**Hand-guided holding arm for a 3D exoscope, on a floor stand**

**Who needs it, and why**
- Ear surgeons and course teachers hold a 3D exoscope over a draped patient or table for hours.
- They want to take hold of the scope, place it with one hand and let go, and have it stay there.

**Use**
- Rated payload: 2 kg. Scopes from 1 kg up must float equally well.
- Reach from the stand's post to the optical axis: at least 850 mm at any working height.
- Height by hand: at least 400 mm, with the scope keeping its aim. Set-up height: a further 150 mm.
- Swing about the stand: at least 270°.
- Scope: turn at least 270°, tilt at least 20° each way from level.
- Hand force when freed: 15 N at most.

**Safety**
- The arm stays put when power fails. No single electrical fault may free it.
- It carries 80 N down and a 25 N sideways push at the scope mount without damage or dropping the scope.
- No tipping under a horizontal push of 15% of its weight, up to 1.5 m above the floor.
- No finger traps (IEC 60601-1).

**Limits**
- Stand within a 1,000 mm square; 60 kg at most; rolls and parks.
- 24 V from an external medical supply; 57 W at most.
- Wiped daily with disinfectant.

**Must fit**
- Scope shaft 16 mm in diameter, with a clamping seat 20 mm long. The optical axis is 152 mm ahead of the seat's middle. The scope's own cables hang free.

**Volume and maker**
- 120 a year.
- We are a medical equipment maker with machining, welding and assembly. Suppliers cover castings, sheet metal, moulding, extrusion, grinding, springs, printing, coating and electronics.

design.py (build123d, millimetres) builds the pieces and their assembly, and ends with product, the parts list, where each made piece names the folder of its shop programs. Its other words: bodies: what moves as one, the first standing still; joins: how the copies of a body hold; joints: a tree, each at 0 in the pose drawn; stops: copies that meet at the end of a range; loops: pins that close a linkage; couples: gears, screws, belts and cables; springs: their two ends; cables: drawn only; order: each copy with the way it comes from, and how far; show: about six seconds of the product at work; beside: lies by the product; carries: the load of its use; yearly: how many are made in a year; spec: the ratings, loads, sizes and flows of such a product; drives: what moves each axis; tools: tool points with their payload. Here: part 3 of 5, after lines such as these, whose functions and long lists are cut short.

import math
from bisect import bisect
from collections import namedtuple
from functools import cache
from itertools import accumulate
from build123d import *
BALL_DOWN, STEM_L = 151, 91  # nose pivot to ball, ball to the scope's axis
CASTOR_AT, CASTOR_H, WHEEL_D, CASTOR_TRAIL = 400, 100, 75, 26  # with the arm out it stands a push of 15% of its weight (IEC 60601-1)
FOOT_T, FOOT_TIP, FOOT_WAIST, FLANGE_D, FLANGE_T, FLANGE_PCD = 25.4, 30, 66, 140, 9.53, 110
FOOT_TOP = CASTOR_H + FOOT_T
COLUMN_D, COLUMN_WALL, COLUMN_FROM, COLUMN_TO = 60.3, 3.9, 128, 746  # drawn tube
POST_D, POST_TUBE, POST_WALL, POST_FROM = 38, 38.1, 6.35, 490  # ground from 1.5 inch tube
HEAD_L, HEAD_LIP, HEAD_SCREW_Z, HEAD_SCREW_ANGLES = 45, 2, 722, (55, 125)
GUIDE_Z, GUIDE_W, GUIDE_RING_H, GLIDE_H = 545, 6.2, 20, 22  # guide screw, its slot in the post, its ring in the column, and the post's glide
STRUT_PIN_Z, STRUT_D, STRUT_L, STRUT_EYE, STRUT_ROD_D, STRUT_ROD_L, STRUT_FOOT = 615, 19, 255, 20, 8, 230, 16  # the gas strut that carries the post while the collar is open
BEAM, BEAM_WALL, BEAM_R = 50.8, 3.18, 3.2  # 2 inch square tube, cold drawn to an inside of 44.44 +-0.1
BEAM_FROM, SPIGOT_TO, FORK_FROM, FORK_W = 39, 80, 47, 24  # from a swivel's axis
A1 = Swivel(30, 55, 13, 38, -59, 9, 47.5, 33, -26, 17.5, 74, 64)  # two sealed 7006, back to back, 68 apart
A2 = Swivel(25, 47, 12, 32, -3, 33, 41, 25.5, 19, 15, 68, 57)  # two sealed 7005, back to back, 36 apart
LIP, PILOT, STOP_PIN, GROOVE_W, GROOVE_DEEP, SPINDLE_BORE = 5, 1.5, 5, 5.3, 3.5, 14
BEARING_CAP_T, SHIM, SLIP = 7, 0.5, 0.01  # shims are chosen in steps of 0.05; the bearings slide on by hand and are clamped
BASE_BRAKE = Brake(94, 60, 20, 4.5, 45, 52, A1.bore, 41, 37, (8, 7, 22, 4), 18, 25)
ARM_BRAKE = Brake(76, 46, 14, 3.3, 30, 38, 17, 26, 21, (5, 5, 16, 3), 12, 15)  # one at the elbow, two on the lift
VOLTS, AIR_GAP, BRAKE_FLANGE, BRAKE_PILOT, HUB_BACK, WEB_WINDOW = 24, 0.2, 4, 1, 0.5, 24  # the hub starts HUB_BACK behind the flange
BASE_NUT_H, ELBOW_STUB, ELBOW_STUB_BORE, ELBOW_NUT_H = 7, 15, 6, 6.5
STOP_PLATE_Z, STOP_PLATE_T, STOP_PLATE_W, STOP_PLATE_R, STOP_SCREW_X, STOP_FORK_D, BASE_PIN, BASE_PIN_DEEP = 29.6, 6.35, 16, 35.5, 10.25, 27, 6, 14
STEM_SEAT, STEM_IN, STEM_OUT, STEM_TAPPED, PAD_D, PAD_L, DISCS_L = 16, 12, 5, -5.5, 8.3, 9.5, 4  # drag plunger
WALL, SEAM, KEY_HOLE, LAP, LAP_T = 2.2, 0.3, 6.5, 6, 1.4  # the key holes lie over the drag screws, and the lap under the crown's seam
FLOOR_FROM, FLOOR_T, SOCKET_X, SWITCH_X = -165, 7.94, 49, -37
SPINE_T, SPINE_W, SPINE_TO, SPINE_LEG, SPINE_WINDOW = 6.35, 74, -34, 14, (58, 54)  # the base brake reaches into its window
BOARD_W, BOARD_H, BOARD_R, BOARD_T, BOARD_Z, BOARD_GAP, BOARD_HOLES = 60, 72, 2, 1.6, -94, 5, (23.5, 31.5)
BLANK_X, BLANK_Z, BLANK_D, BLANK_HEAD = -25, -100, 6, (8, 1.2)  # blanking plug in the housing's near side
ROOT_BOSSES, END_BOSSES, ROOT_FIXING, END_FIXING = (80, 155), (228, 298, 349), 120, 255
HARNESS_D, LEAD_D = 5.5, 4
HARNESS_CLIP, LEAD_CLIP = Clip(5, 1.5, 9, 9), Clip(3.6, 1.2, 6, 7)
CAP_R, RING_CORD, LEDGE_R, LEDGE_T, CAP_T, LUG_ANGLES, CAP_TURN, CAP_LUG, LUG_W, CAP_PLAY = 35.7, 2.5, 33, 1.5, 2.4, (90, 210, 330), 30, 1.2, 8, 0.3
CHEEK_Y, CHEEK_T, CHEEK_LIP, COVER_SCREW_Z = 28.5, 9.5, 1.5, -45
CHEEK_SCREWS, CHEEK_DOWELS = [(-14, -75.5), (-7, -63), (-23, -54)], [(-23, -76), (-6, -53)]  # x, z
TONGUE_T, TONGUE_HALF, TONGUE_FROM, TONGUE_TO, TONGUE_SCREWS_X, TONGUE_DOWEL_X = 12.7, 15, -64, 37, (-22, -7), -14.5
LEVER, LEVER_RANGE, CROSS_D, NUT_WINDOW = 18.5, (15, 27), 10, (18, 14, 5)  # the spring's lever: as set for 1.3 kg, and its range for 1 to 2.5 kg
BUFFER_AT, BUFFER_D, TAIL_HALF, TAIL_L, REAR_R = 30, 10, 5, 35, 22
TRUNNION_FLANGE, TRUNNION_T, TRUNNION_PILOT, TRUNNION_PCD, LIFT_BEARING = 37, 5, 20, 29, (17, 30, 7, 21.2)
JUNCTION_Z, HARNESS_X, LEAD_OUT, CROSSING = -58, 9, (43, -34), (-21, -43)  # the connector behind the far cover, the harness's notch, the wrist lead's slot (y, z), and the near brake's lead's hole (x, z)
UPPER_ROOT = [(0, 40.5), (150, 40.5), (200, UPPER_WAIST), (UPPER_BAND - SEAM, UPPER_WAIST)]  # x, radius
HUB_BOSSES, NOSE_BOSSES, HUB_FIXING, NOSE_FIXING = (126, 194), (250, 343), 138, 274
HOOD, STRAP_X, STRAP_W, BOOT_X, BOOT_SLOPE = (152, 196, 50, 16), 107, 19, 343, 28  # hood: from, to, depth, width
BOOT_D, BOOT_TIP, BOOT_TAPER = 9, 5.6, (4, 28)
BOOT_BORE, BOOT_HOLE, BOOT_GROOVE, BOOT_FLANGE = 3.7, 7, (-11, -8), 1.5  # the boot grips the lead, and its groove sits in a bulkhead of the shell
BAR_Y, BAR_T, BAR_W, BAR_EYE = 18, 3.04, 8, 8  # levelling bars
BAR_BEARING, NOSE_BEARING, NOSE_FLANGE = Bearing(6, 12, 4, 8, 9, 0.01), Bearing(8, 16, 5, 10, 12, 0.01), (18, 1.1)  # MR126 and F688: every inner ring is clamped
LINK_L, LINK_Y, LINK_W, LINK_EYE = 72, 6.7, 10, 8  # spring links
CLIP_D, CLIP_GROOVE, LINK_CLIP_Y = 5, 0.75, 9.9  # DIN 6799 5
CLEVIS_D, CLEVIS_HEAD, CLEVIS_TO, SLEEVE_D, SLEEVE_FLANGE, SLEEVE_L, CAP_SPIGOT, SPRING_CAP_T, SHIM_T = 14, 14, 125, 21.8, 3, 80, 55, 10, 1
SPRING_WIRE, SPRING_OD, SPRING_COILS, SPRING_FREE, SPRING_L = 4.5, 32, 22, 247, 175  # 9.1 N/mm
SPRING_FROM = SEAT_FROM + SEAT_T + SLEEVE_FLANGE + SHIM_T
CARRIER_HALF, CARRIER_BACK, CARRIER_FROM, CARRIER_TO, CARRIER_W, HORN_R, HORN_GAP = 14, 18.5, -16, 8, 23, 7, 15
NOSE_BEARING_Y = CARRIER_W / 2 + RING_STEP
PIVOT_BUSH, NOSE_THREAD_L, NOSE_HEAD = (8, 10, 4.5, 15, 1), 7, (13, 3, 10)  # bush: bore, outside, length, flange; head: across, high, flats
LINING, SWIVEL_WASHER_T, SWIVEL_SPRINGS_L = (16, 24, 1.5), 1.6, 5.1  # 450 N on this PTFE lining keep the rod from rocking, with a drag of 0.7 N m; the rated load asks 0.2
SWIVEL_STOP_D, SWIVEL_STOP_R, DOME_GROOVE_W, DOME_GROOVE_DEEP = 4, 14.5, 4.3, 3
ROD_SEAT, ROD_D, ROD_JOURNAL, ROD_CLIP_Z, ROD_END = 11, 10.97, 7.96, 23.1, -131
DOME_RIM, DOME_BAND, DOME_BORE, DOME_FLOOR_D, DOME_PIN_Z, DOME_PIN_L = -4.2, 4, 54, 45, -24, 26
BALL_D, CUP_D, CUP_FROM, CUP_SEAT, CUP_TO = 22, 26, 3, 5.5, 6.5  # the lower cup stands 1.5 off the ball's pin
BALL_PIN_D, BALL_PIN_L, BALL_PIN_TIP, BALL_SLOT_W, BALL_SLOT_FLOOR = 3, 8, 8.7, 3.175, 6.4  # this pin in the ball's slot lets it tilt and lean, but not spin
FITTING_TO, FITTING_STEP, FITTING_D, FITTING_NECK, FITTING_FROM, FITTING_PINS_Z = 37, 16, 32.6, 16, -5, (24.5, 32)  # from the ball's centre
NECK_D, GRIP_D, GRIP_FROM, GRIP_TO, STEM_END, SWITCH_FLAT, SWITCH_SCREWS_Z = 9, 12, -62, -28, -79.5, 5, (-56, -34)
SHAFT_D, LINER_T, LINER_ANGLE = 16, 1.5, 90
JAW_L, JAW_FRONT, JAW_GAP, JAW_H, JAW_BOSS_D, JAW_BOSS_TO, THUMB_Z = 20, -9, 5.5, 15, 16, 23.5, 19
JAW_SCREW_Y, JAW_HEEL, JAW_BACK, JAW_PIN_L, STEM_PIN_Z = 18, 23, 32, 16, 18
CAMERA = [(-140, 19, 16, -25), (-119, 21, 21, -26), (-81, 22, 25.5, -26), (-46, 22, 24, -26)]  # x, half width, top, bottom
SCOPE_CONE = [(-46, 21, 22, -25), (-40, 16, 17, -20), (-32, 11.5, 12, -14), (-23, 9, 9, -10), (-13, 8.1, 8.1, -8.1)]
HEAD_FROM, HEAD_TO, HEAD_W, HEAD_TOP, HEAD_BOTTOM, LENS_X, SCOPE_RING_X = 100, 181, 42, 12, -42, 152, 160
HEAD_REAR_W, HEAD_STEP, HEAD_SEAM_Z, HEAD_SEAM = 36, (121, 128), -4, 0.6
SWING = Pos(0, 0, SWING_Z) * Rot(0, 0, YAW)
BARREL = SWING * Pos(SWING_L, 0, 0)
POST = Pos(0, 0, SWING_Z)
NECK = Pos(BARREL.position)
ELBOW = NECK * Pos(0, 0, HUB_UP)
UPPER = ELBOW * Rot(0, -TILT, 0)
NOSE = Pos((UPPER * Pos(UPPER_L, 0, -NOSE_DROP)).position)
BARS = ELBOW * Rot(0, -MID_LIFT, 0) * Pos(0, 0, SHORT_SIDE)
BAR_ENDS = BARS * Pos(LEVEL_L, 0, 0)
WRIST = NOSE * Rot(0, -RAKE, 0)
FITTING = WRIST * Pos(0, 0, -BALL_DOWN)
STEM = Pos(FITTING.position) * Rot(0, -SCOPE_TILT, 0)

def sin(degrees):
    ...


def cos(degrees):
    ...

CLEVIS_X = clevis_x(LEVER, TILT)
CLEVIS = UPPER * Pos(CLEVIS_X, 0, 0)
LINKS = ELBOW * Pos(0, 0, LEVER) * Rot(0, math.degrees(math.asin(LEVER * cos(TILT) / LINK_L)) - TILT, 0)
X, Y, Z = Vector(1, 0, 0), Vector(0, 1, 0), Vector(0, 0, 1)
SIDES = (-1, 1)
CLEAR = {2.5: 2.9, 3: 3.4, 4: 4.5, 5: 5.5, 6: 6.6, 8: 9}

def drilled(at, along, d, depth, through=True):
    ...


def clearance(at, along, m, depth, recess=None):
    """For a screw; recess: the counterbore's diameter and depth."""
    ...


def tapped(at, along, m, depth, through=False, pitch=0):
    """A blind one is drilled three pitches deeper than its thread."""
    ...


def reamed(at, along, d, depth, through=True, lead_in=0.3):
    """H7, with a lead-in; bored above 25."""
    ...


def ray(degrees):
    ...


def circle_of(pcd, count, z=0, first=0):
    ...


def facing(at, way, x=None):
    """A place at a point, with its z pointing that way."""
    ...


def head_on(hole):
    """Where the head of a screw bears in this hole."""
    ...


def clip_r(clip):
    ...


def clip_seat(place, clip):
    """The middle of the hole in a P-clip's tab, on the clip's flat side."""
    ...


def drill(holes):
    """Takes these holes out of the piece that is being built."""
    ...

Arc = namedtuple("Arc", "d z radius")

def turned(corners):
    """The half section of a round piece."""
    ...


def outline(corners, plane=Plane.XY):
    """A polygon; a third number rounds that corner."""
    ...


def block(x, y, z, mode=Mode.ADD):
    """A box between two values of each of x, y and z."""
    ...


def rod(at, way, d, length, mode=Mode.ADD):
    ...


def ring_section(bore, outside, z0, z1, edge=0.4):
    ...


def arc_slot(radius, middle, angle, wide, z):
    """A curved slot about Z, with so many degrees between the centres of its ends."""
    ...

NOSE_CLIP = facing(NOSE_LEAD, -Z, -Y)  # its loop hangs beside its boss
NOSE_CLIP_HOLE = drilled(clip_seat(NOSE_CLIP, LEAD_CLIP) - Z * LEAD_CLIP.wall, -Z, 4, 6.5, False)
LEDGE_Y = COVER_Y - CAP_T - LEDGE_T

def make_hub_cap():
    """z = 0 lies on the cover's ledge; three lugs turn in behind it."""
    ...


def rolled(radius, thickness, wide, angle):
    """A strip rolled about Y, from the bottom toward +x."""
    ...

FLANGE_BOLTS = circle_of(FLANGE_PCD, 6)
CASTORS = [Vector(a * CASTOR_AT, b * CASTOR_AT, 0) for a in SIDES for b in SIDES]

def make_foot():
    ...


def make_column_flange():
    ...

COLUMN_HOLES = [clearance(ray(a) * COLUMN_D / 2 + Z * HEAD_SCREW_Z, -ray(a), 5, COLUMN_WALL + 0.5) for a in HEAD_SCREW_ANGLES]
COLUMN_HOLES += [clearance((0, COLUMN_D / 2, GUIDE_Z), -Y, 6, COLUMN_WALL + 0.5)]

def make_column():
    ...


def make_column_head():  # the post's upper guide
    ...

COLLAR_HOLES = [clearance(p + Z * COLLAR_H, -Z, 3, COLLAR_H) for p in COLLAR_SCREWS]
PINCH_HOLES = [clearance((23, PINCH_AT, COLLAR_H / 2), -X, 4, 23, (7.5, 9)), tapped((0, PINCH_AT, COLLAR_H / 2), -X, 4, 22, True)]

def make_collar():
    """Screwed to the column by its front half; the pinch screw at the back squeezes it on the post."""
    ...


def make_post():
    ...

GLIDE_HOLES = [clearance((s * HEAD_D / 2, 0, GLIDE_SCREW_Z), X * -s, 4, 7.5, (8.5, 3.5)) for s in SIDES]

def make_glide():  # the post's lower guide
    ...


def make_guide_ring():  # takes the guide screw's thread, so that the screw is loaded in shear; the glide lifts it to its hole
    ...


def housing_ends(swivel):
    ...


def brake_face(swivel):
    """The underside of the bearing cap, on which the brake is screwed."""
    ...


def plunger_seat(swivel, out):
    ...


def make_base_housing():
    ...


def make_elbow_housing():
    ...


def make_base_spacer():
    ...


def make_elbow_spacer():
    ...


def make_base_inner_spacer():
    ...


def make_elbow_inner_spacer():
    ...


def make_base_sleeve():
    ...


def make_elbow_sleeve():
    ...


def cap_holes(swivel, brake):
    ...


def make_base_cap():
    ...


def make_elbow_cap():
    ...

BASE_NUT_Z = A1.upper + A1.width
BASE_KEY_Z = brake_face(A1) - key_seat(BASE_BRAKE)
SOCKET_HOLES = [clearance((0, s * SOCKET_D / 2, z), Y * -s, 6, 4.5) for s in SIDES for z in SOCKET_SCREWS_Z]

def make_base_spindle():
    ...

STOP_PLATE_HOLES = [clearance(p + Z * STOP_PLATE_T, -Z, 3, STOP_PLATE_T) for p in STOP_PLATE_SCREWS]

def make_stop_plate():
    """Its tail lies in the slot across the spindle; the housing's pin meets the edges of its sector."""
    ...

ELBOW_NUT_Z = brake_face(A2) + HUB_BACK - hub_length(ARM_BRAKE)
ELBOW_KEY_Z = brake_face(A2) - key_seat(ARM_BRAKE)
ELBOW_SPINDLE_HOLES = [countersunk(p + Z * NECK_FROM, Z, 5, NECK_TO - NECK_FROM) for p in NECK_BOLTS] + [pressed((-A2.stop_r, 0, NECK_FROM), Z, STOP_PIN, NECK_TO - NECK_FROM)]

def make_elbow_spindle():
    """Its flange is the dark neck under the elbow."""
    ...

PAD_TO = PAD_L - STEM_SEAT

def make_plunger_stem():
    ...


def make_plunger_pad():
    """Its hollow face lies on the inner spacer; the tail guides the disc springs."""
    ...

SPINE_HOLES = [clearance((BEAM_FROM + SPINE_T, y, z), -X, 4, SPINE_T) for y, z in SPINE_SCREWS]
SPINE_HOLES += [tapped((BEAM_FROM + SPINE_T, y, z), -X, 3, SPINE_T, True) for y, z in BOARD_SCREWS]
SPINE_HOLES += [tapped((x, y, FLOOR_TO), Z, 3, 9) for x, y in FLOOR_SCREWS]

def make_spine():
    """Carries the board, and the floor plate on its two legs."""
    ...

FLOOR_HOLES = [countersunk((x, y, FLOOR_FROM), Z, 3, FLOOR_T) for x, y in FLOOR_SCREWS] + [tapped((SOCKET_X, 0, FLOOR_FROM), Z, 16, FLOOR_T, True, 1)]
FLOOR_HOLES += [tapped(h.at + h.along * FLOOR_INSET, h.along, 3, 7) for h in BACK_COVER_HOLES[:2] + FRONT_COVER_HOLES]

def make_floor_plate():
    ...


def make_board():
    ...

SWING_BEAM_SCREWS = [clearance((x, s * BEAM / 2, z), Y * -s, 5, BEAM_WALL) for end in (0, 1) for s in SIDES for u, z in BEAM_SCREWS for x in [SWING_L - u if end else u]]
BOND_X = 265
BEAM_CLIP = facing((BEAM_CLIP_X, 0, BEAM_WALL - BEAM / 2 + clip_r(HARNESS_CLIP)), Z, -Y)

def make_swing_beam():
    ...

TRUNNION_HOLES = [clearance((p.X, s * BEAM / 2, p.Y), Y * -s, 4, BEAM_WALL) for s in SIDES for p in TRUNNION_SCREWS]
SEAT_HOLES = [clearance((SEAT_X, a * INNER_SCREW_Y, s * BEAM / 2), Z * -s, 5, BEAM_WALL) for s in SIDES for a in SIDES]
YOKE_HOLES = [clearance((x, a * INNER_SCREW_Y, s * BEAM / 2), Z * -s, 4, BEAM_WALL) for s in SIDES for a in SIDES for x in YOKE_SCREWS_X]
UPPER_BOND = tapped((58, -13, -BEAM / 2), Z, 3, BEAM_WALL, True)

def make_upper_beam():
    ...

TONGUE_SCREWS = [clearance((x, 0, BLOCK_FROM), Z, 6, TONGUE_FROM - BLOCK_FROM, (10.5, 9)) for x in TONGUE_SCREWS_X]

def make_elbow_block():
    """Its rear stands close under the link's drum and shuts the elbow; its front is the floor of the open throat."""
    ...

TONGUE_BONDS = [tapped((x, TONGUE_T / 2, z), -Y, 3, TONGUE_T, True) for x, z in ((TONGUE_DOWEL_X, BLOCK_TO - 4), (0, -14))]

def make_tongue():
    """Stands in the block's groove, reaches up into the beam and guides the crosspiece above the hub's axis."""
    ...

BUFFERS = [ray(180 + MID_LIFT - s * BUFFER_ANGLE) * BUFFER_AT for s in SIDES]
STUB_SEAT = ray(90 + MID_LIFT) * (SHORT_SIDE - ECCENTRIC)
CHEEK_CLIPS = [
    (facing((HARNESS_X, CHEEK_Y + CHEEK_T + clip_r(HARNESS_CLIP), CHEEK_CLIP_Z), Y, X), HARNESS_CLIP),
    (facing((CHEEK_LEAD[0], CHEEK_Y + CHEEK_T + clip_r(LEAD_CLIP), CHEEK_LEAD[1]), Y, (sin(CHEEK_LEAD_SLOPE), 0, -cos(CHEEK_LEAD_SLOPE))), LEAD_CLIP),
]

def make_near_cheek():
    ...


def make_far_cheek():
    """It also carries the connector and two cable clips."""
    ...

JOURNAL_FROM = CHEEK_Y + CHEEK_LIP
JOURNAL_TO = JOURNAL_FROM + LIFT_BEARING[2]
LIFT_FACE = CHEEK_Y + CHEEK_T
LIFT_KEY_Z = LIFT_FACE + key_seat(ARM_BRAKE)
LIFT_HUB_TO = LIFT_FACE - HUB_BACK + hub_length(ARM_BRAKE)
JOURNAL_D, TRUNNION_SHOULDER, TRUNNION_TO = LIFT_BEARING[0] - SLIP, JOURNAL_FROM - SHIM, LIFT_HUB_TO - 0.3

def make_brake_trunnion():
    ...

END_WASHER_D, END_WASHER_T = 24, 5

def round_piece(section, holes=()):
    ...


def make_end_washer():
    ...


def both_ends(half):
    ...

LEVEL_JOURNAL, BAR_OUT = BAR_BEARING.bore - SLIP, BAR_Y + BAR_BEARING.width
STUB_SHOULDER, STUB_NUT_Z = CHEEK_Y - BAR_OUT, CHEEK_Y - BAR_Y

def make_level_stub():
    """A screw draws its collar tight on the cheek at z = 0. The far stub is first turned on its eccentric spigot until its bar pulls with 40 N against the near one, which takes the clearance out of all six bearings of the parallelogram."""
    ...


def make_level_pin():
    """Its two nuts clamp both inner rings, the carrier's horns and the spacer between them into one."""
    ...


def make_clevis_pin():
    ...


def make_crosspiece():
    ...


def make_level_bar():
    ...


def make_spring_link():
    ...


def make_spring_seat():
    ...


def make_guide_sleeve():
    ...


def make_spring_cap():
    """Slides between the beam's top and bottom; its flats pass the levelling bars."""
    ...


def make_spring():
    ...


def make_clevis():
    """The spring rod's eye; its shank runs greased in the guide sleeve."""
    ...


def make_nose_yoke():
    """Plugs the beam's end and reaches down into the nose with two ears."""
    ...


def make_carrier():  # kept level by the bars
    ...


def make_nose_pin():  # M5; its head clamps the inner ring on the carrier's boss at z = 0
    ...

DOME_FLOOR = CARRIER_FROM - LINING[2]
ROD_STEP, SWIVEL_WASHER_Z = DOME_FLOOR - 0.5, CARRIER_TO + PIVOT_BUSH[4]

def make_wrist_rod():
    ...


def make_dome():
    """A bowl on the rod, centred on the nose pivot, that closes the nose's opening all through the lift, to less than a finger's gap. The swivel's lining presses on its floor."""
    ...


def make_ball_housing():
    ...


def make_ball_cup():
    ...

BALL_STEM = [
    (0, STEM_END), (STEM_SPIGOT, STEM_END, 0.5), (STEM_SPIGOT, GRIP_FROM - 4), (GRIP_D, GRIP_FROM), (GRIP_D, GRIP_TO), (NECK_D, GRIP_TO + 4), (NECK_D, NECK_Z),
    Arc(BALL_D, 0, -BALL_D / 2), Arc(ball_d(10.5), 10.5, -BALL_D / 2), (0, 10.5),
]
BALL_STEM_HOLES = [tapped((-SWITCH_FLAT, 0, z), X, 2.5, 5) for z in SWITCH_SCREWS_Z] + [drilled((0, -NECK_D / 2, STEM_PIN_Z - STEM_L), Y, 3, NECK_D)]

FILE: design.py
def make_ball_stem():
    with BuildPart() as stem:
        revolve(turned(BALL_STEM), Axis.Z)
        block((-GRIP_D, -SWITCH_FLAT), (-GRIP_D, GRIP_D), (GRIP_FROM - 5, GRIP_TO + 5), Mode.SUBTRACT)
        block((-BALL_D, -BALL_SLOT_FLOOR), (-BALL_SLOT_W / 2, BALL_SLOT_W / 2), (-BALL_D / 2, BALL_D / 2), Mode.SUBTRACT)
        drill(BALL_STEM_HOLES)
    return stem.part


JAW_BORE = SHAFT_D + 2 * LINER_T - 0.3  # the liners are squeezed by a tenth
JAW_PIN_Y = (JAW_HEEL + JAW_BACK) / 2
JAW_SCREW = clearance((0, JAW_SCREW_Y, JAW_H), -Z, 5, JAW_H - JAW_GAP)
STEM_PIN_HOLE = drilled((0, -JAW_BOSS_D / 2, STEM_PIN_Z), Y, 3, JAW_BOSS_D)
UPPER_JAW_HOLES = [reamed((0, 0, JAW_BOSS_TO), -Z, NECK_D, JAW_BOSS_TO - STEM_END - STEM_L, False), JAW_SCREW, tapped((-JAW_L / 2, 0, THUMB_Z), X, 4, JAW_L / 2 - NECK_D / 2 + 0.5, True)]
UPPER_JAW_HOLES += [drilled((0, JAW_PIN_Y, JAW_H), -Z, 4.2, JAW_H - JAW_GAP), STEM_PIN_HOLE]
LOWER_JAW_HOLES = [tapped((0, JAW_SCREW_Y, -JAW_H - 1), Z, 5, JAW_H + 1 - JAW_GAP, True), tapped((0, JAW_PIN_Y, JAW_GAP), -Z, 3, 8)]


def make_upper_jaw():
    """Pinned to the stem for good; the thumb screw only takes up the socket's play."""
    half = JAW_BOSS_D / 2
    with BuildPart() as jaw:
        extrude(outline([(JAW_FRONT, JAW_GAP), (JAW_BACK, JAW_GAP), (JAW_BACK, JAW_H, 2), (JAW_FRONT, JAW_H)], Plane.YZ), amount=JAW_L / 2, both=True)
        with BuildSketch(Plane.XY.offset(JAW_H - 4)):  # socket for the stem
            add(outline([(-JAW_L / 2, -half, 3), (half, -half, half - 2), (half, half, half - 2), (-JAW_L / 2, half, 3)]))
        extrude(amount=JAW_BOSS_TO - JAW_H + 4)
        rod((-JAW_L, 0, 0), X, JAW_BORE, 2 * JAW_L, Mode.SUBTRACT)
        drill(UPPER_JAW_HOLES)
    return jaw.part


def make_lower_jaw():
    """Rocks on its heel when the clamp screw draws it up. Opened, it hangs on its pin's head, with a mouth of 17.5."""
    with BuildPart() as jaw:
        extrude(outline([(JAW_FRONT, -JAW_H - 1, 4), (JAW_BACK, -JAW_H - 1, 4), (JAW_BACK, JAW_GAP), (JAW_HEEL, JAW_GAP), (JAW_HEEL, -JAW_GAP, 3.5), (JAW_FRONT, -JAW_GAP)], Plane.YZ), amount=JAW_L / 2, both=True)
        rod((-JAW_L, 0, 0), X, JAW_BORE, 2 * JAW_L, Mode.SUBTRACT)
        drill(LOWER_JAW_HOLES)
    return jaw.part


def make_liner():
    return rolled(JAW_BORE / 2 - LINER_T, LINER_T, JAW_L, LINER_ANGLE)


# ================================================================ bought parts, modelled to their outside sizes
HEADS = {  # across, high, key
    "ISO4762": {2.5: (4.5, 2.5, 2), 3: (5.5, 3, 2.5), 4: (7, 4, 3), 5: (8.5, 5, 4), 6: (10, 6, 5), 8: (13, 8, 6)},
    "ISO7380": {3: (5.7, 1.65, 2), 4: (7.6, 2.2, 2.5), 5: (9.5, 2.75, 3), 6: (10.5, 3.3, 4), 8: (14, 4.4, 5)},
    "ISO10642": {3: (6.72, 1.86, 2), 4: (8.96, 2.48, 2.5), 5: (11.2, 3.1, 3), 6: (13.44, 3.72, 4)},
    "ISO4026": {10: (10, 4, 5)},
}


@cache
def make_screw(name):
    standard, size = name.split(" M")
    m, length = (float(v) for v in size.split("x"))
    across, high, key = HEADS[standard][m]
    head, top = {
        "ISO4762": ([(m, 0), (across, 0), (across, high, high / 10), (0, high)], high),
        "ISO7380": ([(m, 0), (across, 0), (across, 0.15 * high), Arc(1.2 * key, high, -0.6 * across), (0, high)], high),
        "ISO10642": ([(m, -high), (across, 0), (0, 0)], 0),
        "ISO4026": ([(m, 0), (0, 0)], 0),
    }[standard]
    with BuildPart() as screw:
        revolve(turned([(0, -length), (m, -length, 0.1 * m), *head]), Axis.Z)
        with BuildSketch(Plane.XY.offset(top)):
            RegularPolygon(key / 2, 6, major_radius=False)
        extrude(amount=-0.55 * high, mode=Mode.SUBTRACT)
    return screw.part


@cache
def make_ring(bore, outside, high, edge=0.0):
    """Washers, spacers, bearing rings and sleeves."""
    return round_piece([(*c[:2], edge) if edge else c[:2] for c in ring_section(bore, outside, 0, high)])


@cache
def make_dowel(d, length):
    return round_piece([(0, 0), (d, 0, 0.1 * d), (d, length, 0.1 * d), (0, length)])


def make_grooved_pin(length):
    """Solid; as its ridges sit in a drilled hole of 3."""
    return make_dowel(3.04, length)


def make_shoulder_screw(length):
    """ISO 7379, 4 across with an M3 thread; z = 0 is its shoulder."""
    with BuildPart() as screw:
        revolve(turned([(0, -7), (3, -7, 0.3), (3, 0), (3.97, 0), (3.97, length), (7, length), (7, length + 3, 0.3), (0, length + 3)]), Axis.Z)
        with BuildSketch(Plane.XY.offset(length + 3)):
            RegularPolygon(1, 6, major_radius=False)
        extrude(amount=-1.6, mode=Mode.SUBTRACT)
    return screw.part


def make_insert():
    return round_piece([(3, -6), (4, -6), (4, 0), (3, 0)])


def make_threaded_rod(length):
    return round_piece([(0, -length), (8, -length, 0.6), (8, 0, 0.6), (0, 0)])


def make_nyloc(m, flats, high, overall):
    with BuildPart() as nut:
        with BuildSketch():
            RegularPolygon(flats / 2, 6, major_radius=False)
        extrude(amount=high)
        revolve(turned([(0, high), (0.94 * flats, high), (0.8 * flats, overall), (0, overall)]), Axis.Z)
        rod((0, 0, 0), Z, m, overall, Mode.SUBTRACT)
    return nut.part


def make_thin_nut(m, flats, high):
    with BuildPart() as nut:
        with BuildSketch():
            RegularPolygon(flats / 2, 6, major_radius=False)
        extrude(amount=high)
        revolve(turned([(m, 0), (0.95 * flats, 0), (1.2 * flats, 0.6), (1.2 * flats, high - 0.6), (0.95 * flats, high), (m, high)]), Axis.Z, mode=Mode.INTERSECT)
    return nut.part


def make_locknut(m, outside, face, high):
    with BuildPart() as nut:
        revolve(turned([(m, 0), (face, 0), (outside, 2), (outside, high), (m, high)]), Axis.Z)
        with PolarLocations(outside / 2, 4):
            Box(4, 5, 2 * high, mode=Mode.SUBTRACT)
    return nut.part


def make_e_clip(groove, outside):
    with BuildPart() as clip:
        with BuildSketch():
            Circle(outside / 2)
            Circle(groove / 2, mode=Mode.SUBTRACT)
            Rectangle(outside, 0.82 * groove, align=(Align.MIN, Align.CENTER), mode=Mode.SUBTRACT)
        extrude(amount=0.7)
    return clip.part


def make_flanged_bush(bore, outside, length, flange_d, flange_t):
    """z = 0 is under the flange; it is sold 0.04 over its seat."""
    outside += 0.04
    return round_piece([(bore, -length), (outside, -length, 0.3), (outside, 0), (flange_d, 0), (flange_d, flange_t), (bore, flange_t, 0.3)])


def make_flanged_ring():
    """A nose bearing's outer ring; z = 0 is the face with the flange."""
    bore, (flange_d, flange_t) = NOSE_BEARING.race + NOSE_BEARING.play, NOSE_FLANGE
    return round_piece([(bore, 0), (flange_d, 0), (flange_d, flange_t), (NOSE_BEARING.outside, flange_t), (NOSE_BEARING.outside, NOSE_BEARING.width, 0.3), (bore, NOSE_BEARING.width)])


def make_key(brake):
    wide, high, long, sunk = brake.key
    with BuildPart() as key:
        with BuildSketch(Plane.YZ.offset(brake.shaft / 2 - sunk)):
            SlotOverall(long, wide, rotation=90)
        extrude(amount=high)
    return key.part


def brake_screws(brake):
    return [clearance(p, -Z, 4, BRAKE_FLANGE + BRAKE_PILOT) for p in circle_of(brake.pcd, 4, BRAKE_FLANGE)]


def make_magnet(brake):
    """z = 0 is the face that is screwed on."""
    pilot, bore = brake.pilot - 0.04, brake.hub + 1
    section = [(bore, -BRAKE_PILOT), (pilot, -BRAKE_PILOT, 0.3), (pilot, 0), (brake.outside, 0, 0.5), (brake.outside, brake.height), (brake.poles, brake.height), (brake.poles, BRAKE_FLANGE), (bore, BRAKE_FLANGE)]
    return round_piece(section, brake_screws(brake))


def make_armature(brake):
    """Keyed hub, diaphragm and friction plate; the windows in the hub's web pass the magnet's screws."""
    face = brake.height + AIR_GAP
    wide, high, _, sunk = brake.key
    with BuildPart() as armature:
        revolve(turned([(brake.shaft, -HUB_BACK, 0.6), (brake.hub, -HUB_BACK, 0.3), (brake.hub, face), (brake.outside, face), (brake.outside, face + brake.disc, 0.5), (brake.shaft, face + brake.disc, 0.6)]), Axis.Z)
        block((0, brake.shaft / 2 - sunk + high + 0.3), (-wide / 2, wide / 2), (-HUB_BACK, face + brake.disc), Mode.SUBTRACT)
        for angle in range(0, 360, 90):
            extrude(arc_slot(brake.pcd / 2, angle, WEB_WINDOW, 7.6, face), amount=brake.disc, mode=Mode.SUBTRACT)
    return armature.part


def make_castor_body():
    """Hood, swivel, brake pedal and stem; z = 0 bears on the foot."""
    axle = WHEEL_D / 2 - CASTOR_H
    with BuildPart() as body:
        rod((0, 0, 0), Z, 12, 22)
        rod((0, 0, -22), Z, 40, 22)
        extrude(outline([(-20, -18), (-20, -50, 10), (CASTOR_TRAIL + 14, axle - 26, 14), (CASTOR_TRAIL + 44, -34, 8), (20, -18)], Plane.XZ), amount=9, both=True)
        extrude(outline([(30, -24), (30, -18), (86, -22, 2), (86, -28, 2)], Plane.XZ), amount=14, both=True)
        rod((CASTOR_TRAIL, -20, axle), Y, 10.2, 40, Mode.SUBTRACT)
    return body.part


def make_castor_wheels():
    with BuildPart() as wheels:
        revolve(turned(both_ends([(10, 10), (WHEEL_D, 10, 3), (WHEEL_D, 28, 3), (WHEEL_D - 20, 28), (WHEEL_D - 24, 30), (0, 30)])), Axis.Z)
    return wheels.part

def make_strut():
    """Cylinder and eye; z = 0 is the eye's pin."""
    with BuildPart() as strut:
        rod((0, 0, -STRUT_EYE), -Z, STRUT_D, STRUT_L)
        extrude(outline([(-7, -STRUT_EYE), (7, -STRUT_EYE), (7, 7, 6.9), (-7, 7, 6.9)], Plane.YZ), amount=5, both=True)
        rod((-5, 0, 0), X, 8.1, 10, Mode.SUBTRACT)
        rod((0, 0, -STRUT_EYE - STRUT_L), Z, STRUT_ROD_D + 0.1, STRUT_ROD_L + 5, Mode.SUBTRACT)
    return strut.part


def make_strut_rod():
    """Its end fitting stands on the foot, and has an M6 thread."""
    top = STRUT_FOOT + STRUT_ROD_L
    return round_piece([(6, 0), (14, 0, 0.5), (14, STRUT_FOOT, 0.5), (STRUT_ROD_D, STRUT_FOOT), (STRUT_ROD_D, top), (0, top), (0, 12), (6, 12)])


def make_supply_socket():
    """z = 0 bears on the floor plate; M16 x 1 into the plate, and for the plug's coupling ring."""
    return round_piece([(0, -16), (10, -16), (10, -8), (16, -8), (16, 0), (20, 0), (20, 2), (16, 2), (16, 9), (12, 9), (12, 1), (0, 1)])


PLUG_L = 42


def make_supply_plug():
    return round_piece([(0, 1.5), (11.8, 1.5), (11.8, 9), (16, 9), (16, 2.5), (22, 2.5, 1), (22, 13, 1), (19, 14), (19, 17), (22, 18), (22, 21), (14, 25), (10, PLUG_L), (0, PLUG_L)])


def make_supply_unit():
    with BuildPart() as unit:
        Box(145, 60, 32, align=(Align.CENTER, Align.CENTER, Align.MIN))
        fillet(unit.edges(), 5)
    return unit.part


def make_rocker():
    with BuildPart() as switch:
        block((-9.5, 9.5), (-6.35, 6.35), (-11, 0))
        block((-3.9, 3.9), (-2.4, 2.4), (-17.1, -11))
        block((-10.5, 10.5), (-7.5, 7.5), (0, 2))
        extrude(outline([(-8.3, 2), (8.3, 2), (8.3, 5.1), (-8.3, 3.1)], Plane.XZ), amount=5, both=True)
    return switch.part


LUG_T, LUG_L = 0.8, 10


def make_lug():
    with BuildPart() as lug:
        with BuildSketch():
            Circle(3.2)
            Rectangle(LUG_L, 3.4, align=(Align.MIN, Align.CENTER))
            Circle(1.6, mode=Mode.SUBTRACT)
        extrude(amount=LUG_T)
    return lug.part


def make_cable_plug(d, length):
    return round_piece([(0, 0), (d - 6, 0), (d, 14), (d, length - 12, 1), (d - 5, length - 12), (d - 5, length, 0.5), (0, length)])


def make_grommet(bore, hole, wall, flange, sleeve=0):
    """z = 0 is the top of the wall; it is sold 0.2 over its hole."""
    top = [(bore + 4, 2), (bore + 2.5, sleeve), (bore, sleeve)] if sleeve else [(bore, 2)]
    return round_piece([(bore, -wall - 2), (hole + 2, -wall - 2, 0.5), (hole + 2, -wall), (hole + 0.2, -wall), (hole + 0.2, 0), (flange, 0), (flange, 2, 1), *top])


def make_boot():
    """Its groove is sold 0.2 over its hole."""
    (start, end), back = BOOT_GROOVE, BOOT_GROOVE[0] - BOOT_FLANGE
    return round_piece([(BOOT_BORE, back), (BOOT_D, back, 0.7), (BOOT_D, start), (BOOT_HOLE + 0.2, start), (BOOT_HOLE + 0.2, end), (BOOT_D, end), (BOOT_D, BOOT_TAPER[0]), (BOOT_TIP, BOOT_TAPER[1]), (BOOT_BORE, BOOT_TAPER[1])])


def make_p_clip(clip):
    """As its screw closes it round a cable that runs along Y."""
    radius = clip_r(clip)
    with BuildPart() as band:
        with BuildSketch(Plane.XZ):
            Circle(radius)
            with Locations((0, -radius)):
                Rectangle(clip.reach + 3, clip.wall, align=Align.MIN)
            Circle(clip.bore / 2, mode=Mode.SUBTRACT)
        extrude(amount=clip.wide / 2, both=True)
        drill([clearance(clip_seat(Location(), clip), Z, 3, clip.wall)])
    return band.part


def make_blanking_plug():
    """z = 0 is under its domed head; its barb snaps in behind the wall."""
    (head_d, high), shank = BLANK_HEAD, BLANK_D - 0.1
    return round_piece([(0, 0), (shank - 1.6, 0), (shank - 1.6, -WALL - 2), (shank - 0.4, -WALL - 2), (BLANK_D + 0.6, -WALL - 0.1), (shank, -WALL - 0.1), (shank, 0), (head_d, 0), Arc(1, high, -head_d), (0, high)])


JUNCTION = (26, 12, 8)


def make_junction():
    """Keyed sockets on a mounting tab, with the plugs of the harness, the two lift brakes and the wrist lead; z = 0 lies on the cheek."""
    with BuildPart() as connector:
        block((-JUNCTION[0] / 2, JUNCTION[0] / 2), (4, 4 + JUNCTION[1]), (0, JUNCTION[2]))
        block((-5, 5), (-4, 4), (0, 1.5))
        rod((0, 0, 0), Z, CLEAR[3], 1.5, Mode.SUBTRACT)
    return connector.part


LABEL_D, LABEL_T = 50, 0.2


def make_balance_label():
    """Gives the balance screw's turns for each scope's weight; z = 0 lies on the hub cap."""
    return round_piece([(0, 0), (LABEL_D, 0), (LABEL_D, LABEL_T), (0, LABEL_T)])


def make_o_ring():
    with BuildPart() as ring:
        Torus(35.5 + RING_CORD / 2, RING_CORD / 2)
    return ring.part


LEAD_Z = -UPPER_ROOT[0][1] - LEAD_D / 2 - 0.5


def lever_web(r0, r1, apart):
    """What lies between the tangents of two circles on the x axis."""
    lean = math.degrees(math.asin((r0 - r1) / apart))
    return outline([(r0 * sin(lean), -r0 * cos(lean)), (apart + r1 * sin(lean), -r1 * cos(lean)), (apart + r1 * sin(lean), r1 * cos(lean)), (r0 * sin(lean), r0 * cos(lean))])


def make_strap():
    """Holds the wrist lead against the link's underside."""
    with BuildPart() as strap:
        for more, mode in ((1.5, Mode.ADD), (0, Mode.SUBTRACT)):
            with BuildSketch(Plane.YZ * Rot(0, 0, -90)):
                link, lead = UPPER_ROOT[0][1] + more, LEAD_D / 2 + 0.3 + more
                Circle(link)
                with Locations((-LEAD_Z, 0)):
                    Circle(lead)
                add(lever_web(link, lead, -LEAD_Z))
            extrude(amount=STRAP_W / 2, both=True, mode=mode)
    return strap.part


def make_thumb_screw(m, length, knob_d, knob_h, collar_d, collar_h):
    with BuildPart() as screw:
        revolve(turned([(0, -length), (m, -length, 0.4), (m, 0), (collar_d, 0), (collar_d, collar_h), (knob_d, collar_h, 0.5), (knob_d, knob_h, 1.2), (0, knob_h)]), Axis.Z)
        for p in circle_of(knob_d + 0.8, 12, collar_h):
            rod(p, Z, 2, knob_h, Mode.SUBTRACT)
    return screw.part


SWITCH_T, SWITCH_MID, BUTTON_D, BUTTON_TRAVEL, GUARD_H = 9, sum(SWITCH_SCREWS_Z) / 2, 8, 1, 2
SWITCH_HOLES = [clearance((-SWITCH_FLAT - SWITCH_T, 0, z), X, 2.5, SWITCH_T, (4.8, 3)) for z in SWITCH_SCREWS_Z]


def make_switch_case():
    back = -SWITCH_FLAT - SWITCH_T
    with BuildPart() as case:
        block((back, -SWITCH_FLAT), (-6, 6), (SWITCH_MID - 16, SWITCH_MID + 16))
        fillet(case.edges().filter_by(Axis.X), 2)
        rod((back, 0, SWITCH_MID), -X, BUTTON_D + 3.6, GUARD_H)  # guard, which stands over the button
        rod((back - GUARD_H, 0, SWITCH_MID), X, BUTTON_D + 0.1, GUARD_H + 3 + BUTTON_TRAVEL, Mode.SUBTRACT)
        drill(SWITCH_HOLES)
    return case.part


def make_switch_button():
    return round_piece([(0, -3), (BUTTON_D, -3), (BUTTON_D, 1.5, 0.5), (0, 1.5)])


def scope_section(x, half, top, bottom, radius):
    with BuildSketch(Plane.YZ.offset(x)) as section:
        with Locations((0, (top + bottom) / 2)):
            RectangleRounded(2 * half, top - bottom, radius)
    return section.sketch


CAMERA_LEAD_Z, LIGHT_GUIDE_Z, CAMERA_TAIL = 4, -13, CAMERA[0][0] - 34


def make_camera():
    with BuildPart() as camera:
        loft([scope_section(*row, 8) for row in CAMERA])
        for x in (-74, -59):  # its keys
            rod((x, 0, 20), Z, 10, 9)
        add(Solid.make_cone(6.5, 3.5, CAMERA[0][0] - CAMERA_TAIL, Plane((CAMERA[0][0], 0, CAMERA_LEAD_Z), z_dir=-X)))
    return camera.part


def make_light_post():
    return round_piece([(0, 0), (9, 0), (9, 12), (8, 12), (8, 15), (10, 15), (10, 34, 1), (0, 34)])


def head_plan(z, inset=0.0):
    rear, front = HEAD_REAR_W / 2 - inset, HEAD_W / 2 - inset
    half = [(HEAD_FROM, rear, 4), (HEAD_STEP[0], rear, 8), (HEAD_STEP[1], front, 8), (HEAD_TO - inset, front, 12 - inset)]
    return outline([(x, s * y, r) for s in SIDES for x, y, r in half[::-s]], Plane.XY.offset(z))


def make_optics():
    """Cone, shaft and the head that looks down."""
    with BuildPart() as optics:
        loft([scope_section(*row, min(row[1] - 0.05, 9)) for row in SCOPE_CONE])
        rod((SCOPE_CONE[-1][0], 0, 0), X, SHAFT_D, HEAD_FROM - SCOPE_CONE[-1][0])
        for s in SIDES:  # shoulders of the clamping seat
            rod((s * (JAW_L / 2 + 0.1), 0, 0), X * s, SHAFT_D + 4.5, 1.5)
        with BuildPart() as head:
            extrude(head_plan(HEAD_BOTTOM), amount=HEAD_TOP - HEAD_BOTTOM)
            extrude(outline([(HEAD_FROM - 1, HEAD_BOTTOM), (HEAD_FROM + 44, HEAD_BOTTOM), (HEAD_FROM + 18, HEAD_BOTTOM + 5), (HEAD_FROM - 1, HEAD_BOTTOM + 6)], Plane.XZ), amount=HEAD_W, both=True, mode=Mode.SUBTRACT)
            fillet(head.faces().sort_by(Axis.Z)[-1].edges(), 3)
            with BuildPart(mode=Mode.SUBTRACT):  # seam of the head's lid
                block((HEAD_STEP[1], HEAD_TO + 1), (-HEAD_W, HEAD_W), (HEAD_SEAM_Z, HEAD_SEAM_Z + HEAD_SEAM))
                extrude(head_plan(HEAD_SEAM_Z, HEAD_SEAM), amount=HEAD_SEAM, mode=Mode.SUBTRACT)
        rod((LENS_X, 0, HEAD_BOTTOM - 4), Z, 16, 4)
        rod((LENS_X + 17, 0, HEAD_BOTTOM - 2), Z, 16, 2)
    return optics.part


def make_scope_ring():
    return round_piece([(0, 0), (40, 0, 0.5), (40, 16, 2), (0, 16)])


# ================================================================ places
def heads(frame, holes):
    return [frame * head_on(h) for h in holes]


def mouths(frame, holes, out=0.0):
    """At each hole's mouth, or so far out of it, looking out."""
    return [frame * facing(h.at - h.along * out, -h.along) for h in holes]


def across(frame, s, y=0.0, x=0.0, z=0.0, toward=X):
    """On a level axis across the arm, looking to the side s."""
    return frame * facing((x, s * y, z), Y * s, toward)


COLUMN_TOP = Pos(0, 0, COLUMN_TO)
COLLAR_AT = COLUMN_TOP * Pos(0, 0, HEAD_LIP)
CASTOR_PLACES = [Pos(p + Z * CASTOR_H) * Rot(0, 0, math.degrees(math.atan2(p.Y, p.X))) for p in CASTORS]
BASE_BRAKE_AT, ELBOW_BRAKE_AT = (facing(Z * brake_face(swivel), -Z, X) for swivel in (A1, A2))
PLUNGERS = [SWING * facing(plunger_seat(A1, -X), -X, Y), BARREL * facing(plunger_seat(A2, Y), Y, X)]
BOARD_AT = SWING * facing((BEAM_FROM + SPINE_T + BOARD_GAP, 0, BOARD_Z), X, Y)
SOCKET_AT = SWING * facing((SOCKET_X, 0, FLOOR_FROM), -Z, X)
CHEEKS = [across(ELBOW, s, CHEEK_Y, toward=X * -s) for s in SIDES]
TRUNNIONS = [across(UPPER, s, toward=Z) for s in SIDES]
STUBS = [BARS * facing(Y * s * CHEEK_Y, Y * -s, -Z) for s in SIDES]
BAR_PIVOTS = [across(frame, s, BAR_Y) for s in SIDES for frame in (BARS, BAR_ENDS)]
HARNESS_CLIPS, LEAD_CLIPS = [SWING * BEAM_CLIP, ELBOW * CHEEK_CLIPS[0][0]], [ELBOW * CHEEK_CLIPS[1][0], UPPER * NOSE_CLIP]
CLIP_SCREWS = [at * Pos(clip.reach, 0, -clip.bore / 2) for at, clip in zip(HARNESS_CLIPS + LEAD_CLIPS, (HARNESS_CLIP, HARNESS_CLIP, LEAD_CLIP))] + mouths(UPPER, [NOSE_CLIP_HOLE], LEAD_CLIP.wall)
LIFT_BRAKES = [cheek_at * Pos(0, 0, CHEEK_T) for cheek_at in CHEEKS]
BRAKE_SCREWS = heads(SWING * BASE_BRAKE_AT, brake_screws(BASE_BRAKE)) + [at for frame in (BARREL * ELBOW_BRAKE_AT, *LIFT_BRAKES) for at in heads(frame, brake_screws(ARM_BRAKE))]
COVERS = [ELBOW * Rot(0, 0, 180), ELBOW]
CAPS = [cover * facing((0, LEDGE_Y + LEDGE_T, 0), Y, -X) for cover in COVERS]
SPRING_AT = UPPER * facing((SPRING_FROM, 0, 0), X, -Z)
SPRING_CAP_AT = SPRING_AT * Pos(0, 0, SPRING_L + SHIM_T)
SPRING_ROD_L = 190  # long enough for the nut to wind the spring up from its free length
SPRING_ROD_TO = CLEVIS_X + CLEVIS_TO - 15 + SPRING_ROD_L
LUGS = [SWING * facing((BOND_X, 0, -BEAM / 2), -Z, ray(-45)), ELBOW * facing(TONGUE_BONDS[0].at, Y, X - Z), across(ELBOW, -1, TONGUE_T / 2, z=TONGUE_BONDS[1].at.Z), UPPER * facing(UPPER_BOND.at + Z * BEAM_WALL, Z, -X)]
SHELLS = [(SWING, ROOT_BOSSES, ROOT_FIXING), (SWING, END_BOSSES, END_FIXING), (UPPER, HUB_BOSSES, HUB_FIXING), (UPPER, NOSE_BOSSES, NOSE_FIXING)]
BUTTON_AT = STEM * facing((-SWITCH_FLAT - SWITCH_T, 0, SWITCH_MID), -X)
SUPPLY_AT, FLOOR_PLUGS = Pos(-430, 60, 0), [facing((320, 740, 10), Y), facing((600, 260, 8), Y)]  # on the floor

if __name__ == "__main__":
    screw = make_screw
    castor_body, castor_wheels, cap, insert, clip, lug = make_castor_body(), make_castor_wheels(), make_hub_cap(), make_insert(), make_e_clip(CLIP_D, 11), make_lug()
    stem, pad, stub, washer, bar, link, cup, liner = make_plunger_stem(), make_plunger_pad(), make_level_stub(), make_end_washer(), make_level_bar(), make_spring_link(), make_ball_cup(), make_liner()
    thin_nut, pivot_bush, o_ring, nose_pin, cross_pin = make_thin_nut(5, 8, 2.5), make_flanged_bush(*PIVOT_BUSH), make_o_ring(), make_nose_pin(), make_grooved_pin(FITTING_NECK)
    magnet, armature, key, gap_shim, trunnion = make_magnet(ARM_BRAKE), make_armature(ARM_BRAKE), make_key(ARM_BRAKE), make_ring(ARM_BRAKE.shaft + 0.1, ARM_BRAKE.shim, SHIM), make_brake_trunnion()
    assembly = Compound(children=[
        Pos(0, 0, CASTOR_H) * make_foot(),  # Foot-1
        *[at * castor_body for at in CASTOR_PLACES],  # Castor
        *[at * facing((CASTOR_TRAIL, 0, WHEEL_D / 2 - CASTOR_H), Y) * castor_wheels for at in CASTOR_PLACES],  # Castor wheels
        Pos(0, 0, FOOT_TOP) * make_column_flange(),  # Column flange-1
        *[Pos(p + Z * (FOOT_TOP + FLANGE_T)) * screw("ISO4762 M8x25") for p in FLANGE_BOLTS],  # Flange bolt
        Location() * make_column(),  # Column-1
        Pos(0, 0, GUIDE_Z) * make_guide_ring(),  # Guide ring-1
        Pos(0, 0, FOOT_TOP) * make_strut_rod(),  # Strut rod-1
        facing(Z * CASTOR_H, -Z) * screw("ISO4762 M6x35"),  # Strut screw-1
        Pos(0, 0, STRUT_PIN_Z) * make_strut(),  # Strut-1
        facing((-18, 0, STRUT_PIN_Z), X) * make_dowel(8, 36),  # Strut pin-1
        COLUMN_TOP * make_column_head(),  # Column head-1
        *[head_on(h) * screw("ISO7380 M5x10") for h in COLUMN_HOLES[:2]],  # Head screw
        head_on(COLUMN_HOLES[2]) * screw("ISO7380 M6x16"),  # Guide screw-1
        COLLAR_AT * make_collar(),  # Collar-1
        *[at * screw("ISO7380 M3x16") for at in heads(COLLAR_AT, COLLAR_HOLES)],  # Collar screw
        COLLAR_AT * head_on(PINCH_HOLES[0]) * screw("ISO4762 M4x25"),  # Pinch screw-1
        Location() * make_post(),  # Post-1
        Pos(0, 0, POST_FROM) * make_glide(),  # Glide-1
        *[at * screw("ISO7380 M4x8") for at in heads(Pos(0, 0, POST_FROM), GLIDE_HOLES)],  # Glide screw
        POST * make_base_spindle(),  # Base spindle-1
        *[at * screw("ISO7380 M6x10") for at in heads(POST, SOCKET_HOLES)],  # Socket screw
        POST * Pos(0, 0, BASE_KEY_Z) * make_key(BASE_BRAKE),  # Base key-1
        *[POST * Pos(0, 0, z) * make_ring(A1.bore, A1.ring, A1.width, 0.6) for z in (A1.lower, A1.upper)],  # Base bearing inner
        *[SWING * Pos(0, 0, z) * make_ring(A1.ring + 0.5, A1.outside, A1.width, 0.6) for z in (A1.lower, A1.upper)],  # Base bearing outer
        SWING * Rot(0, 0, 180) * make_base_spacer(),  # Base spacer-1
        POST * make_base_inner_spacer(),  # Base inner spacer-1
        POST * make_base_sleeve(),  # Base sleeve-1
        POST * Pos(0, 0, brake_face(A1) + HUB_BACK) * make_ring(BASE_BRAKE.shaft + 0.1, BASE_BRAKE.shim, SHIM),  # Base gap shim-1
        SWING * Pos(0, 0, A1.lower - SHIM) * make_ring(A1.outside - 10, A1.outside - 0.1, SHIM),  # Base cap shim-1
        SWING * make_base_cap(),  # Base cap-1
        *[at * screw("ISO10642 M4x16") for at in heads(SWING, cap_holes(A1, BASE_BRAKE)[:4]) + heads(BARREL, cap_holes(A2, ARM_BRAKE)[:4])],  # Cap screw
        POST * Pos(0, 0, BASE_NUT_Z) * make_locknut(A1.bore, 45, 37, BASE_NUT_H),  # Base locknut-1
        POST * Pos(0, 0, STOP_PLATE_Z) * make_stop_plate(),  # Stop plate-1
        *[at * screw("ISO4762 M3x12") for at in heads(POST * Pos(0, 0, STOP_PLATE_Z), STOP_PLATE_HOLES)],  # Stop plate screw
        SWING * Pos(A1.stop_r, 0, housing_ends(A1)[1] - BASE_PIN_DEEP) * make_dowel(BASE_PIN, 22),  # Base stop pin-1
        SWING * make_base_housing(),  # Base housing-1
        SWING * BASE_BRAKE_AT * make_magnet(BASE_BRAKE),  # Base brake magnet-1
        POST * BASE_BRAKE_AT * make_armature(BASE_BRAKE),  # Base brake armature-1
        *[at * screw("ISO4762 M4x10") for at in BRAKE_SCREWS],  # Brake screw
        *[at * stem for at in PLUNGERS],  # Plunger stem
        *[at * Pos(0, 0, -STEM_SEAT) * pad for at in PLUNGERS],  # Plunger pad
        *[at * Pos(0, 0, PAD_TO) * make_ring(4.2, 8, DISCS_L) for at in PLUNGERS],  # Plunger springs
        *[at * Pos(0, 0, PAD_TO + DISCS_L + 8) * screw("ISO4026 M10x8") for at in PLUNGERS],  # Drag screw
        SWING * make_spine(),  # Spine-1
        *[at * screw("ISO4762 M4x12") for at in heads(SWING, SPINE_HOLES[:4])],  # Spine screw
        *[at * make_ring(3.2, 6, BOARD_GAP) for at in mouths(SWING, SPINE_HOLES[4:8])],  # Board spacer
        BOARD_AT * make_board(),  # Board-1
        *[at * screw("ISO7380 M3x12") for at in mouths(SWING, SPINE_HOLES[4:8], BOARD_GAP + BOARD_T)],  # Board screw
        SWING * make_floor_plate(),  # Floor plate-1
        *[at * screw("ISO10642 M3x16") for at in heads(SWING, FLOOR_HOLES[:2])],  # Floor screw
        SOCKET_AT * make_supply_socket(),  # Supply socket-1
        SOCKET_AT * make_supply_plug(),  # Supply plug-1
        SUPPLY_AT * make_supply_unit(),  # Supply unit-1
        SWING * facing((SWITCH_X, 0, FLOOR_FROM), -Z, Y) * make_rocker(),  # Power switch-1
        SWING * make_swing_beam(),  # Swing beam-1
        *[at * screw("ISO7380 M5x12") for at in heads(SWING, SWING_BEAM_SCREWS)],  # Beam screw
        BARREL * make_elbow_housing(),  # Elbow housing-1
        *[NECK * Pos(0, 0, z) * make_ring(A2.bore, A2.ring, A2.width, 0.6) for z in (A2.lower, A2.upper)],  # Elbow bearing inner
        *[BARREL * Pos(0, 0, z) * make_ring(A2.ring + 0.5, A2.outside, A2.width, 0.6) for z in (A2.lower, A2.upper)],  # Elbow bearing outer
        BARREL * Rot(0, 0, 90) * make_elbow_spacer(),  # Elbow spacer-1
        NECK * make_elbow_inner_spacer(),  # Elbow inner spacer-1
        NECK * make_elbow_sleeve(),  # Elbow sleeve-1
        NECK * Pos(0, 0, brake_face(A2) + HUB_BACK) * gap_shim,  # Elbow gap shim-1
        BARREL * Pos(0, 0, A2.lower - SHIM) * make_ring(A2.outside - 10, A2.outside - 0.1, SHIM),  # Elbow cap shim-1
        BARREL * make_elbow_cap(),  # Elbow cap-1
        BARREL * ELBOW_BRAKE_AT * magnet,  # Elbow brake magnet-1
        NECK * ELBOW_BRAKE_AT * armature,  # Elbow brake armature-1
        NECK * make_elbow_spindle(),  # Elbow spindle-1
        NECK * Pos(0, 0, ELBOW_KEY_Z) * key,  # Elbow key-1
        NECK * facing(Z * ELBOW_NUT_Z, -Z) * make_locknut(ELBOW_STUB, 25, 21, ELBOW_NUT_H),  # Elbow locknut-1
        NECK * Pos(-A2.stop_r, 0, housing_ends(A2)[1] - 3) * make_dowel(STOP_PIN, 10),  # Elbow stop pin-1
        *[at * screw("ISO10642 M5x16") for at in heads(NECK, ELBOW_SPINDLE_HOLES[:-1])],  # Neck screw
        ELBOW * make_elbow_block(),  # Elbow block-1
        ELBOW * make_tongue(),  # Tongue-1
        *[at * screw("ISO4762 M6x20") for at in heads(ELBOW, TONGUE_SCREWS)],  # Tongue screw
        ELBOW * Pos(TONGUE_DOWEL_X, 0, TONGUE_FROM - 6) * make_dowel(4, 12),  # Tongue dowel-1
        across(ELBOW, 1, z=LEVER, toward=Z) * make_crosspiece(),  # Crosspiece-1
        ELBOW * Pos(0, 0, TONGUE_TO) * screw("ISO7380 M5x40"),  # Balance screw-1
        ELBOW * facing(Z * (NUT_WINDOW[2] - 0.05), -Z, Y) * make_nyloc(5, 8, 4.7, 6.2),  # Balance nut-1
        CHEEKS[0] * make_near_cheek(),  # Near cheek-1
        CHEEKS[1] * make_far_cheek(),  # Far cheek-1
        *[across(ELBOW, s, LIFT_FACE, *p) * screw("ISO10642 M5x20") for s in SIDES for p in CHEEK_SCREWS],  # Cheek screw
        *[across(ELBOW, s, CHEEK_Y - 7, *p) * make_dowel(5, 16) for s in SIDES for p in CHEEK_DOWELS],  # Cheek dowel
        *[across(ELBOW, s, CHEEK_Y - 7, p.X, p.Y) * make_dowel(6, 16) for s in SIDES for p in BUFFERS],  # Buffer pin
        *[across(ELBOW, s, CHEEK_Y - 6.5, p.X, p.Y) * make_ring(6.05, BUFFER_D, 6.5) for s in SIDES for p in BUFFERS],  # Buffer
        *[at * stub for at in STUBS],  # Level stub
        *[across(ELBOW, s, LIFT_FACE, STUB_SEAT.X, STUB_SEAT.Y) * screw("ISO10642 M4x10") for s in SIDES],  # Stub screw
        *[at * Pos(0, 0, STUB_NUT_Z) * thin_nut for at in STUBS],  # Stub nut
        *[at * Pos(0, 0, CHEEK_LIP) * make_ring(LIFT_BEARING[3] + 0.5, LIFT_BEARING[1], LIFT_BEARING[2], 0.3) for at in CHEEKS],  # Lift bearing outer
        *[at * Pos(0, 0, JOURNAL_FROM) * make_ring(LIFT_BEARING[0], LIFT_BEARING[3], LIFT_BEARING[2], 0.3) for at in TRUNNIONS],  # Lift bearing inner
        *[at * magnet for at in LIFT_BRAKES],  # Lift brake magnet
        *[at * Pos(0, 0, LIFT_FACE) * armature for at in TRUNNIONS],  # Lift brake armature
        *[at * Pos(0, 0, LIFT_KEY_Z) * key for at in TRUNNIONS],  # Lift key
        *[at * Pos(0, 0, z) * gap_shim for z in (TRUNNION_SHOULDER, JOURNAL_TO) for at in TRUNNIONS],  # Lift shim
        *[at * trunnion for at in TRUNNIONS],  # Brake trunnion
        *[at * screw("ISO7380 M4x8") for at in heads(UPPER, TRUNNION_HOLES)],  # Trunnion screw
        *[at * Pos(0, 0, LIFT_HUB_TO) * washer for at in TRUNNIONS],  # End washer
        *[at * Pos(0, 0, LIFT_HUB_TO + END_WASHER_T) * screw("ISO10642 M6x16") for at in TRUNNIONS],  # End screw
        LIFT_BRAKES[1] * Pos(0, JUNCTION_Z, 0) * make_junction(),  # Elbow connector-1
        LIFT_BRAKES[1] * Pos(0, JUNCTION_Z, 1.5) * screw("ISO7380 M3x6"),  # Connector screw-1
        *[at * make_p_clip(HARNESS_CLIP) for at in HARNESS_CLIPS],  # Harness clip
        *[at * make_p_clip(LEAD_CLIP) for at in LEAD_CLIPS],  # Lead clip
        *[at * screw("ISO7380 M3x6") for at in CLIP_SCREWS],  # Clip screw
        *[at * lug for at in LUGS],  # Bonding lug
        *[at * Pos(0, 0, LUG_T) * screw("ISO7380 M3x5") for at in LUGS],  # Bonding screw
        UPPER * make_upper_beam(),  # Upper beam-1
        UPPER * make_spring_seat(),  # Spring seat-1
        *[at * screw("ISO7380 M5x10") for at in heads(UPPER, SEAT_HOLES)],  # Seat screw
        SPRING_AT * Pos(0, 0, -SHIM_T) * make_guide_sleeve(),  # Guide sleeve-1
        *[SPRING_AT * Pos(0, 0, z) * make_ring(22, SPRING_OD, SHIM_T) for z in (-SHIM_T, SPRING_L)],  # Spring shim
        SPRING_AT * make_spring(),  # Balance spring-1
        SPRING_CAP_AT * make_spring_cap(),  # Spring cap-1
        SPRING_CAP_AT * Pos(0, 0, SPRING_CAP_T) * make_ring(8.4, 16, 1.6),  # Spring washer-1
        SPRING_CAP_AT * Pos(0, 0, SPRING_CAP_T + 1.6) * make_nyloc(8, 13, 6.8, 9.2),  # Spring nut-1
        SPRING_AT * Pos(0, 0, SPRING_ROD_TO - SPRING_FROM) * make_threaded_rod(SPRING_ROD_L),  # Spring rod-1
        CLEVIS * facing((0, 0, 0), X, -Z) * make_clevis(),  # Clevis-1
        across(CLEVIS, 1) * make_clevis_pin(),  # Clevis pin-1
        *[across(LINKS, s, LINK_Y) * link for s in SIDES],  # Spring link
        *[across(frame, s, LINK_CLIP_Y + 0.025, z=z, toward=-Z) * clip for frame, z in ((ELBOW, LEVER), (CLEVIS, 0)) for s in SIDES],  # Link clip

        *[across(BARS, s, BAR_Y) * bar for s in SIDES],  # Level bar
        *[at * make_ring(BAR_BEARING.race + BAR_BEARING.play, BAR_BEARING.outside, BAR_BEARING.width, 0.15) for at in BAR_PIVOTS],  # Bar bearing outer
        *[at * make_ring(BAR_BEARING.bore, BAR_BEARING.race, BAR_BEARING.width, 0.15) for at in BAR_PIVOTS],  # Bar bearing inner
        UPPER * make_nose_yoke(),  # Nose yoke-1
        *[at * screw("ISO7380 M4x10") for at in heads(UPPER, YOKE_HOLES)],  # Yoke screw
        *[across(NOSE, s, NOSE_BEARING_Y) * make_flanged_ring() for s in SIDES],  # Nose bearing outer
        *[across(NOSE, s, NOSE_BEARING_Y) * make_ring(NOSE_BEARING.bore, NOSE_BEARING.race, NOSE_BEARING.width, 0.15) for s in SIDES],  # Nose bearing inner
        WRIST * make_carrier(),  # Carrier-1
        *[across(NOSE, s, NOSE_BEARING_Y) * nose_pin for s in SIDES],  # Nose pin
        across(BAR_ENDS, 1) * make_level_pin(),  # Level pin-1
        across(BAR_ENDS, 1, -HORN_GAP / 2) * make_ring(6.2, BAR_BEARING.ring, HORN_GAP),  # Level spacer-1
        *[across(BAR_ENDS, s, BAR_OUT) * thin_nut for s in SIDES],  # Level nut
        *[WRIST * facing(Z * z, Z * s) * pivot_bush for s, z in zip(SIDES, (CARRIER_FROM, CARRIER_TO))],  # Swivel bush
        WRIST * Pos(0, 0, DOME_FLOOR) * make_ring(*LINING),  # Swivel lining-1
        WRIST * Pos(-SWIVEL_STOP_R, 0, CARRIER_FROM - 4) * make_dowel(SWIVEL_STOP_D, 14),  # Swivel stop-1
        WRIST * make_wrist_rod(),  # Wrist rod-1
        WRIST * make_dome(),  # Dome-1
        WRIST * facing((-DOME_PIN_L / 2, 0, DOME_PIN_Z), X) * make_grooved_pin(DOME_PIN_L),  # Dome pin-1
        WRIST * Pos(0, 0, SWIVEL_WASHER_Z) * make_ring(6.4, 12, SWIVEL_WASHER_T),  # Swivel washer-1
        WRIST * Pos(0, 0, SWIVEL_WASHER_Z + SWIVEL_WASHER_T) * make_ring(6.2, 12.5, SWIVEL_SPRINGS_L),  # Swivel spring-1
        WRIST * Pos(0, 0, SWIVEL_WASHER_Z + SWIVEL_WASHER_T + SWIVEL_SPRINGS_L) * make_nyloc(6, 10, 5.2, 7),  # Swivel nut-1
        WRIST * Pos(0, 0, ROD_CLIP_Z + 0.025) * make_e_clip(4, 9),  # Safety clip-1
        FITTING * make_ball_housing(),  # Ball housing-1
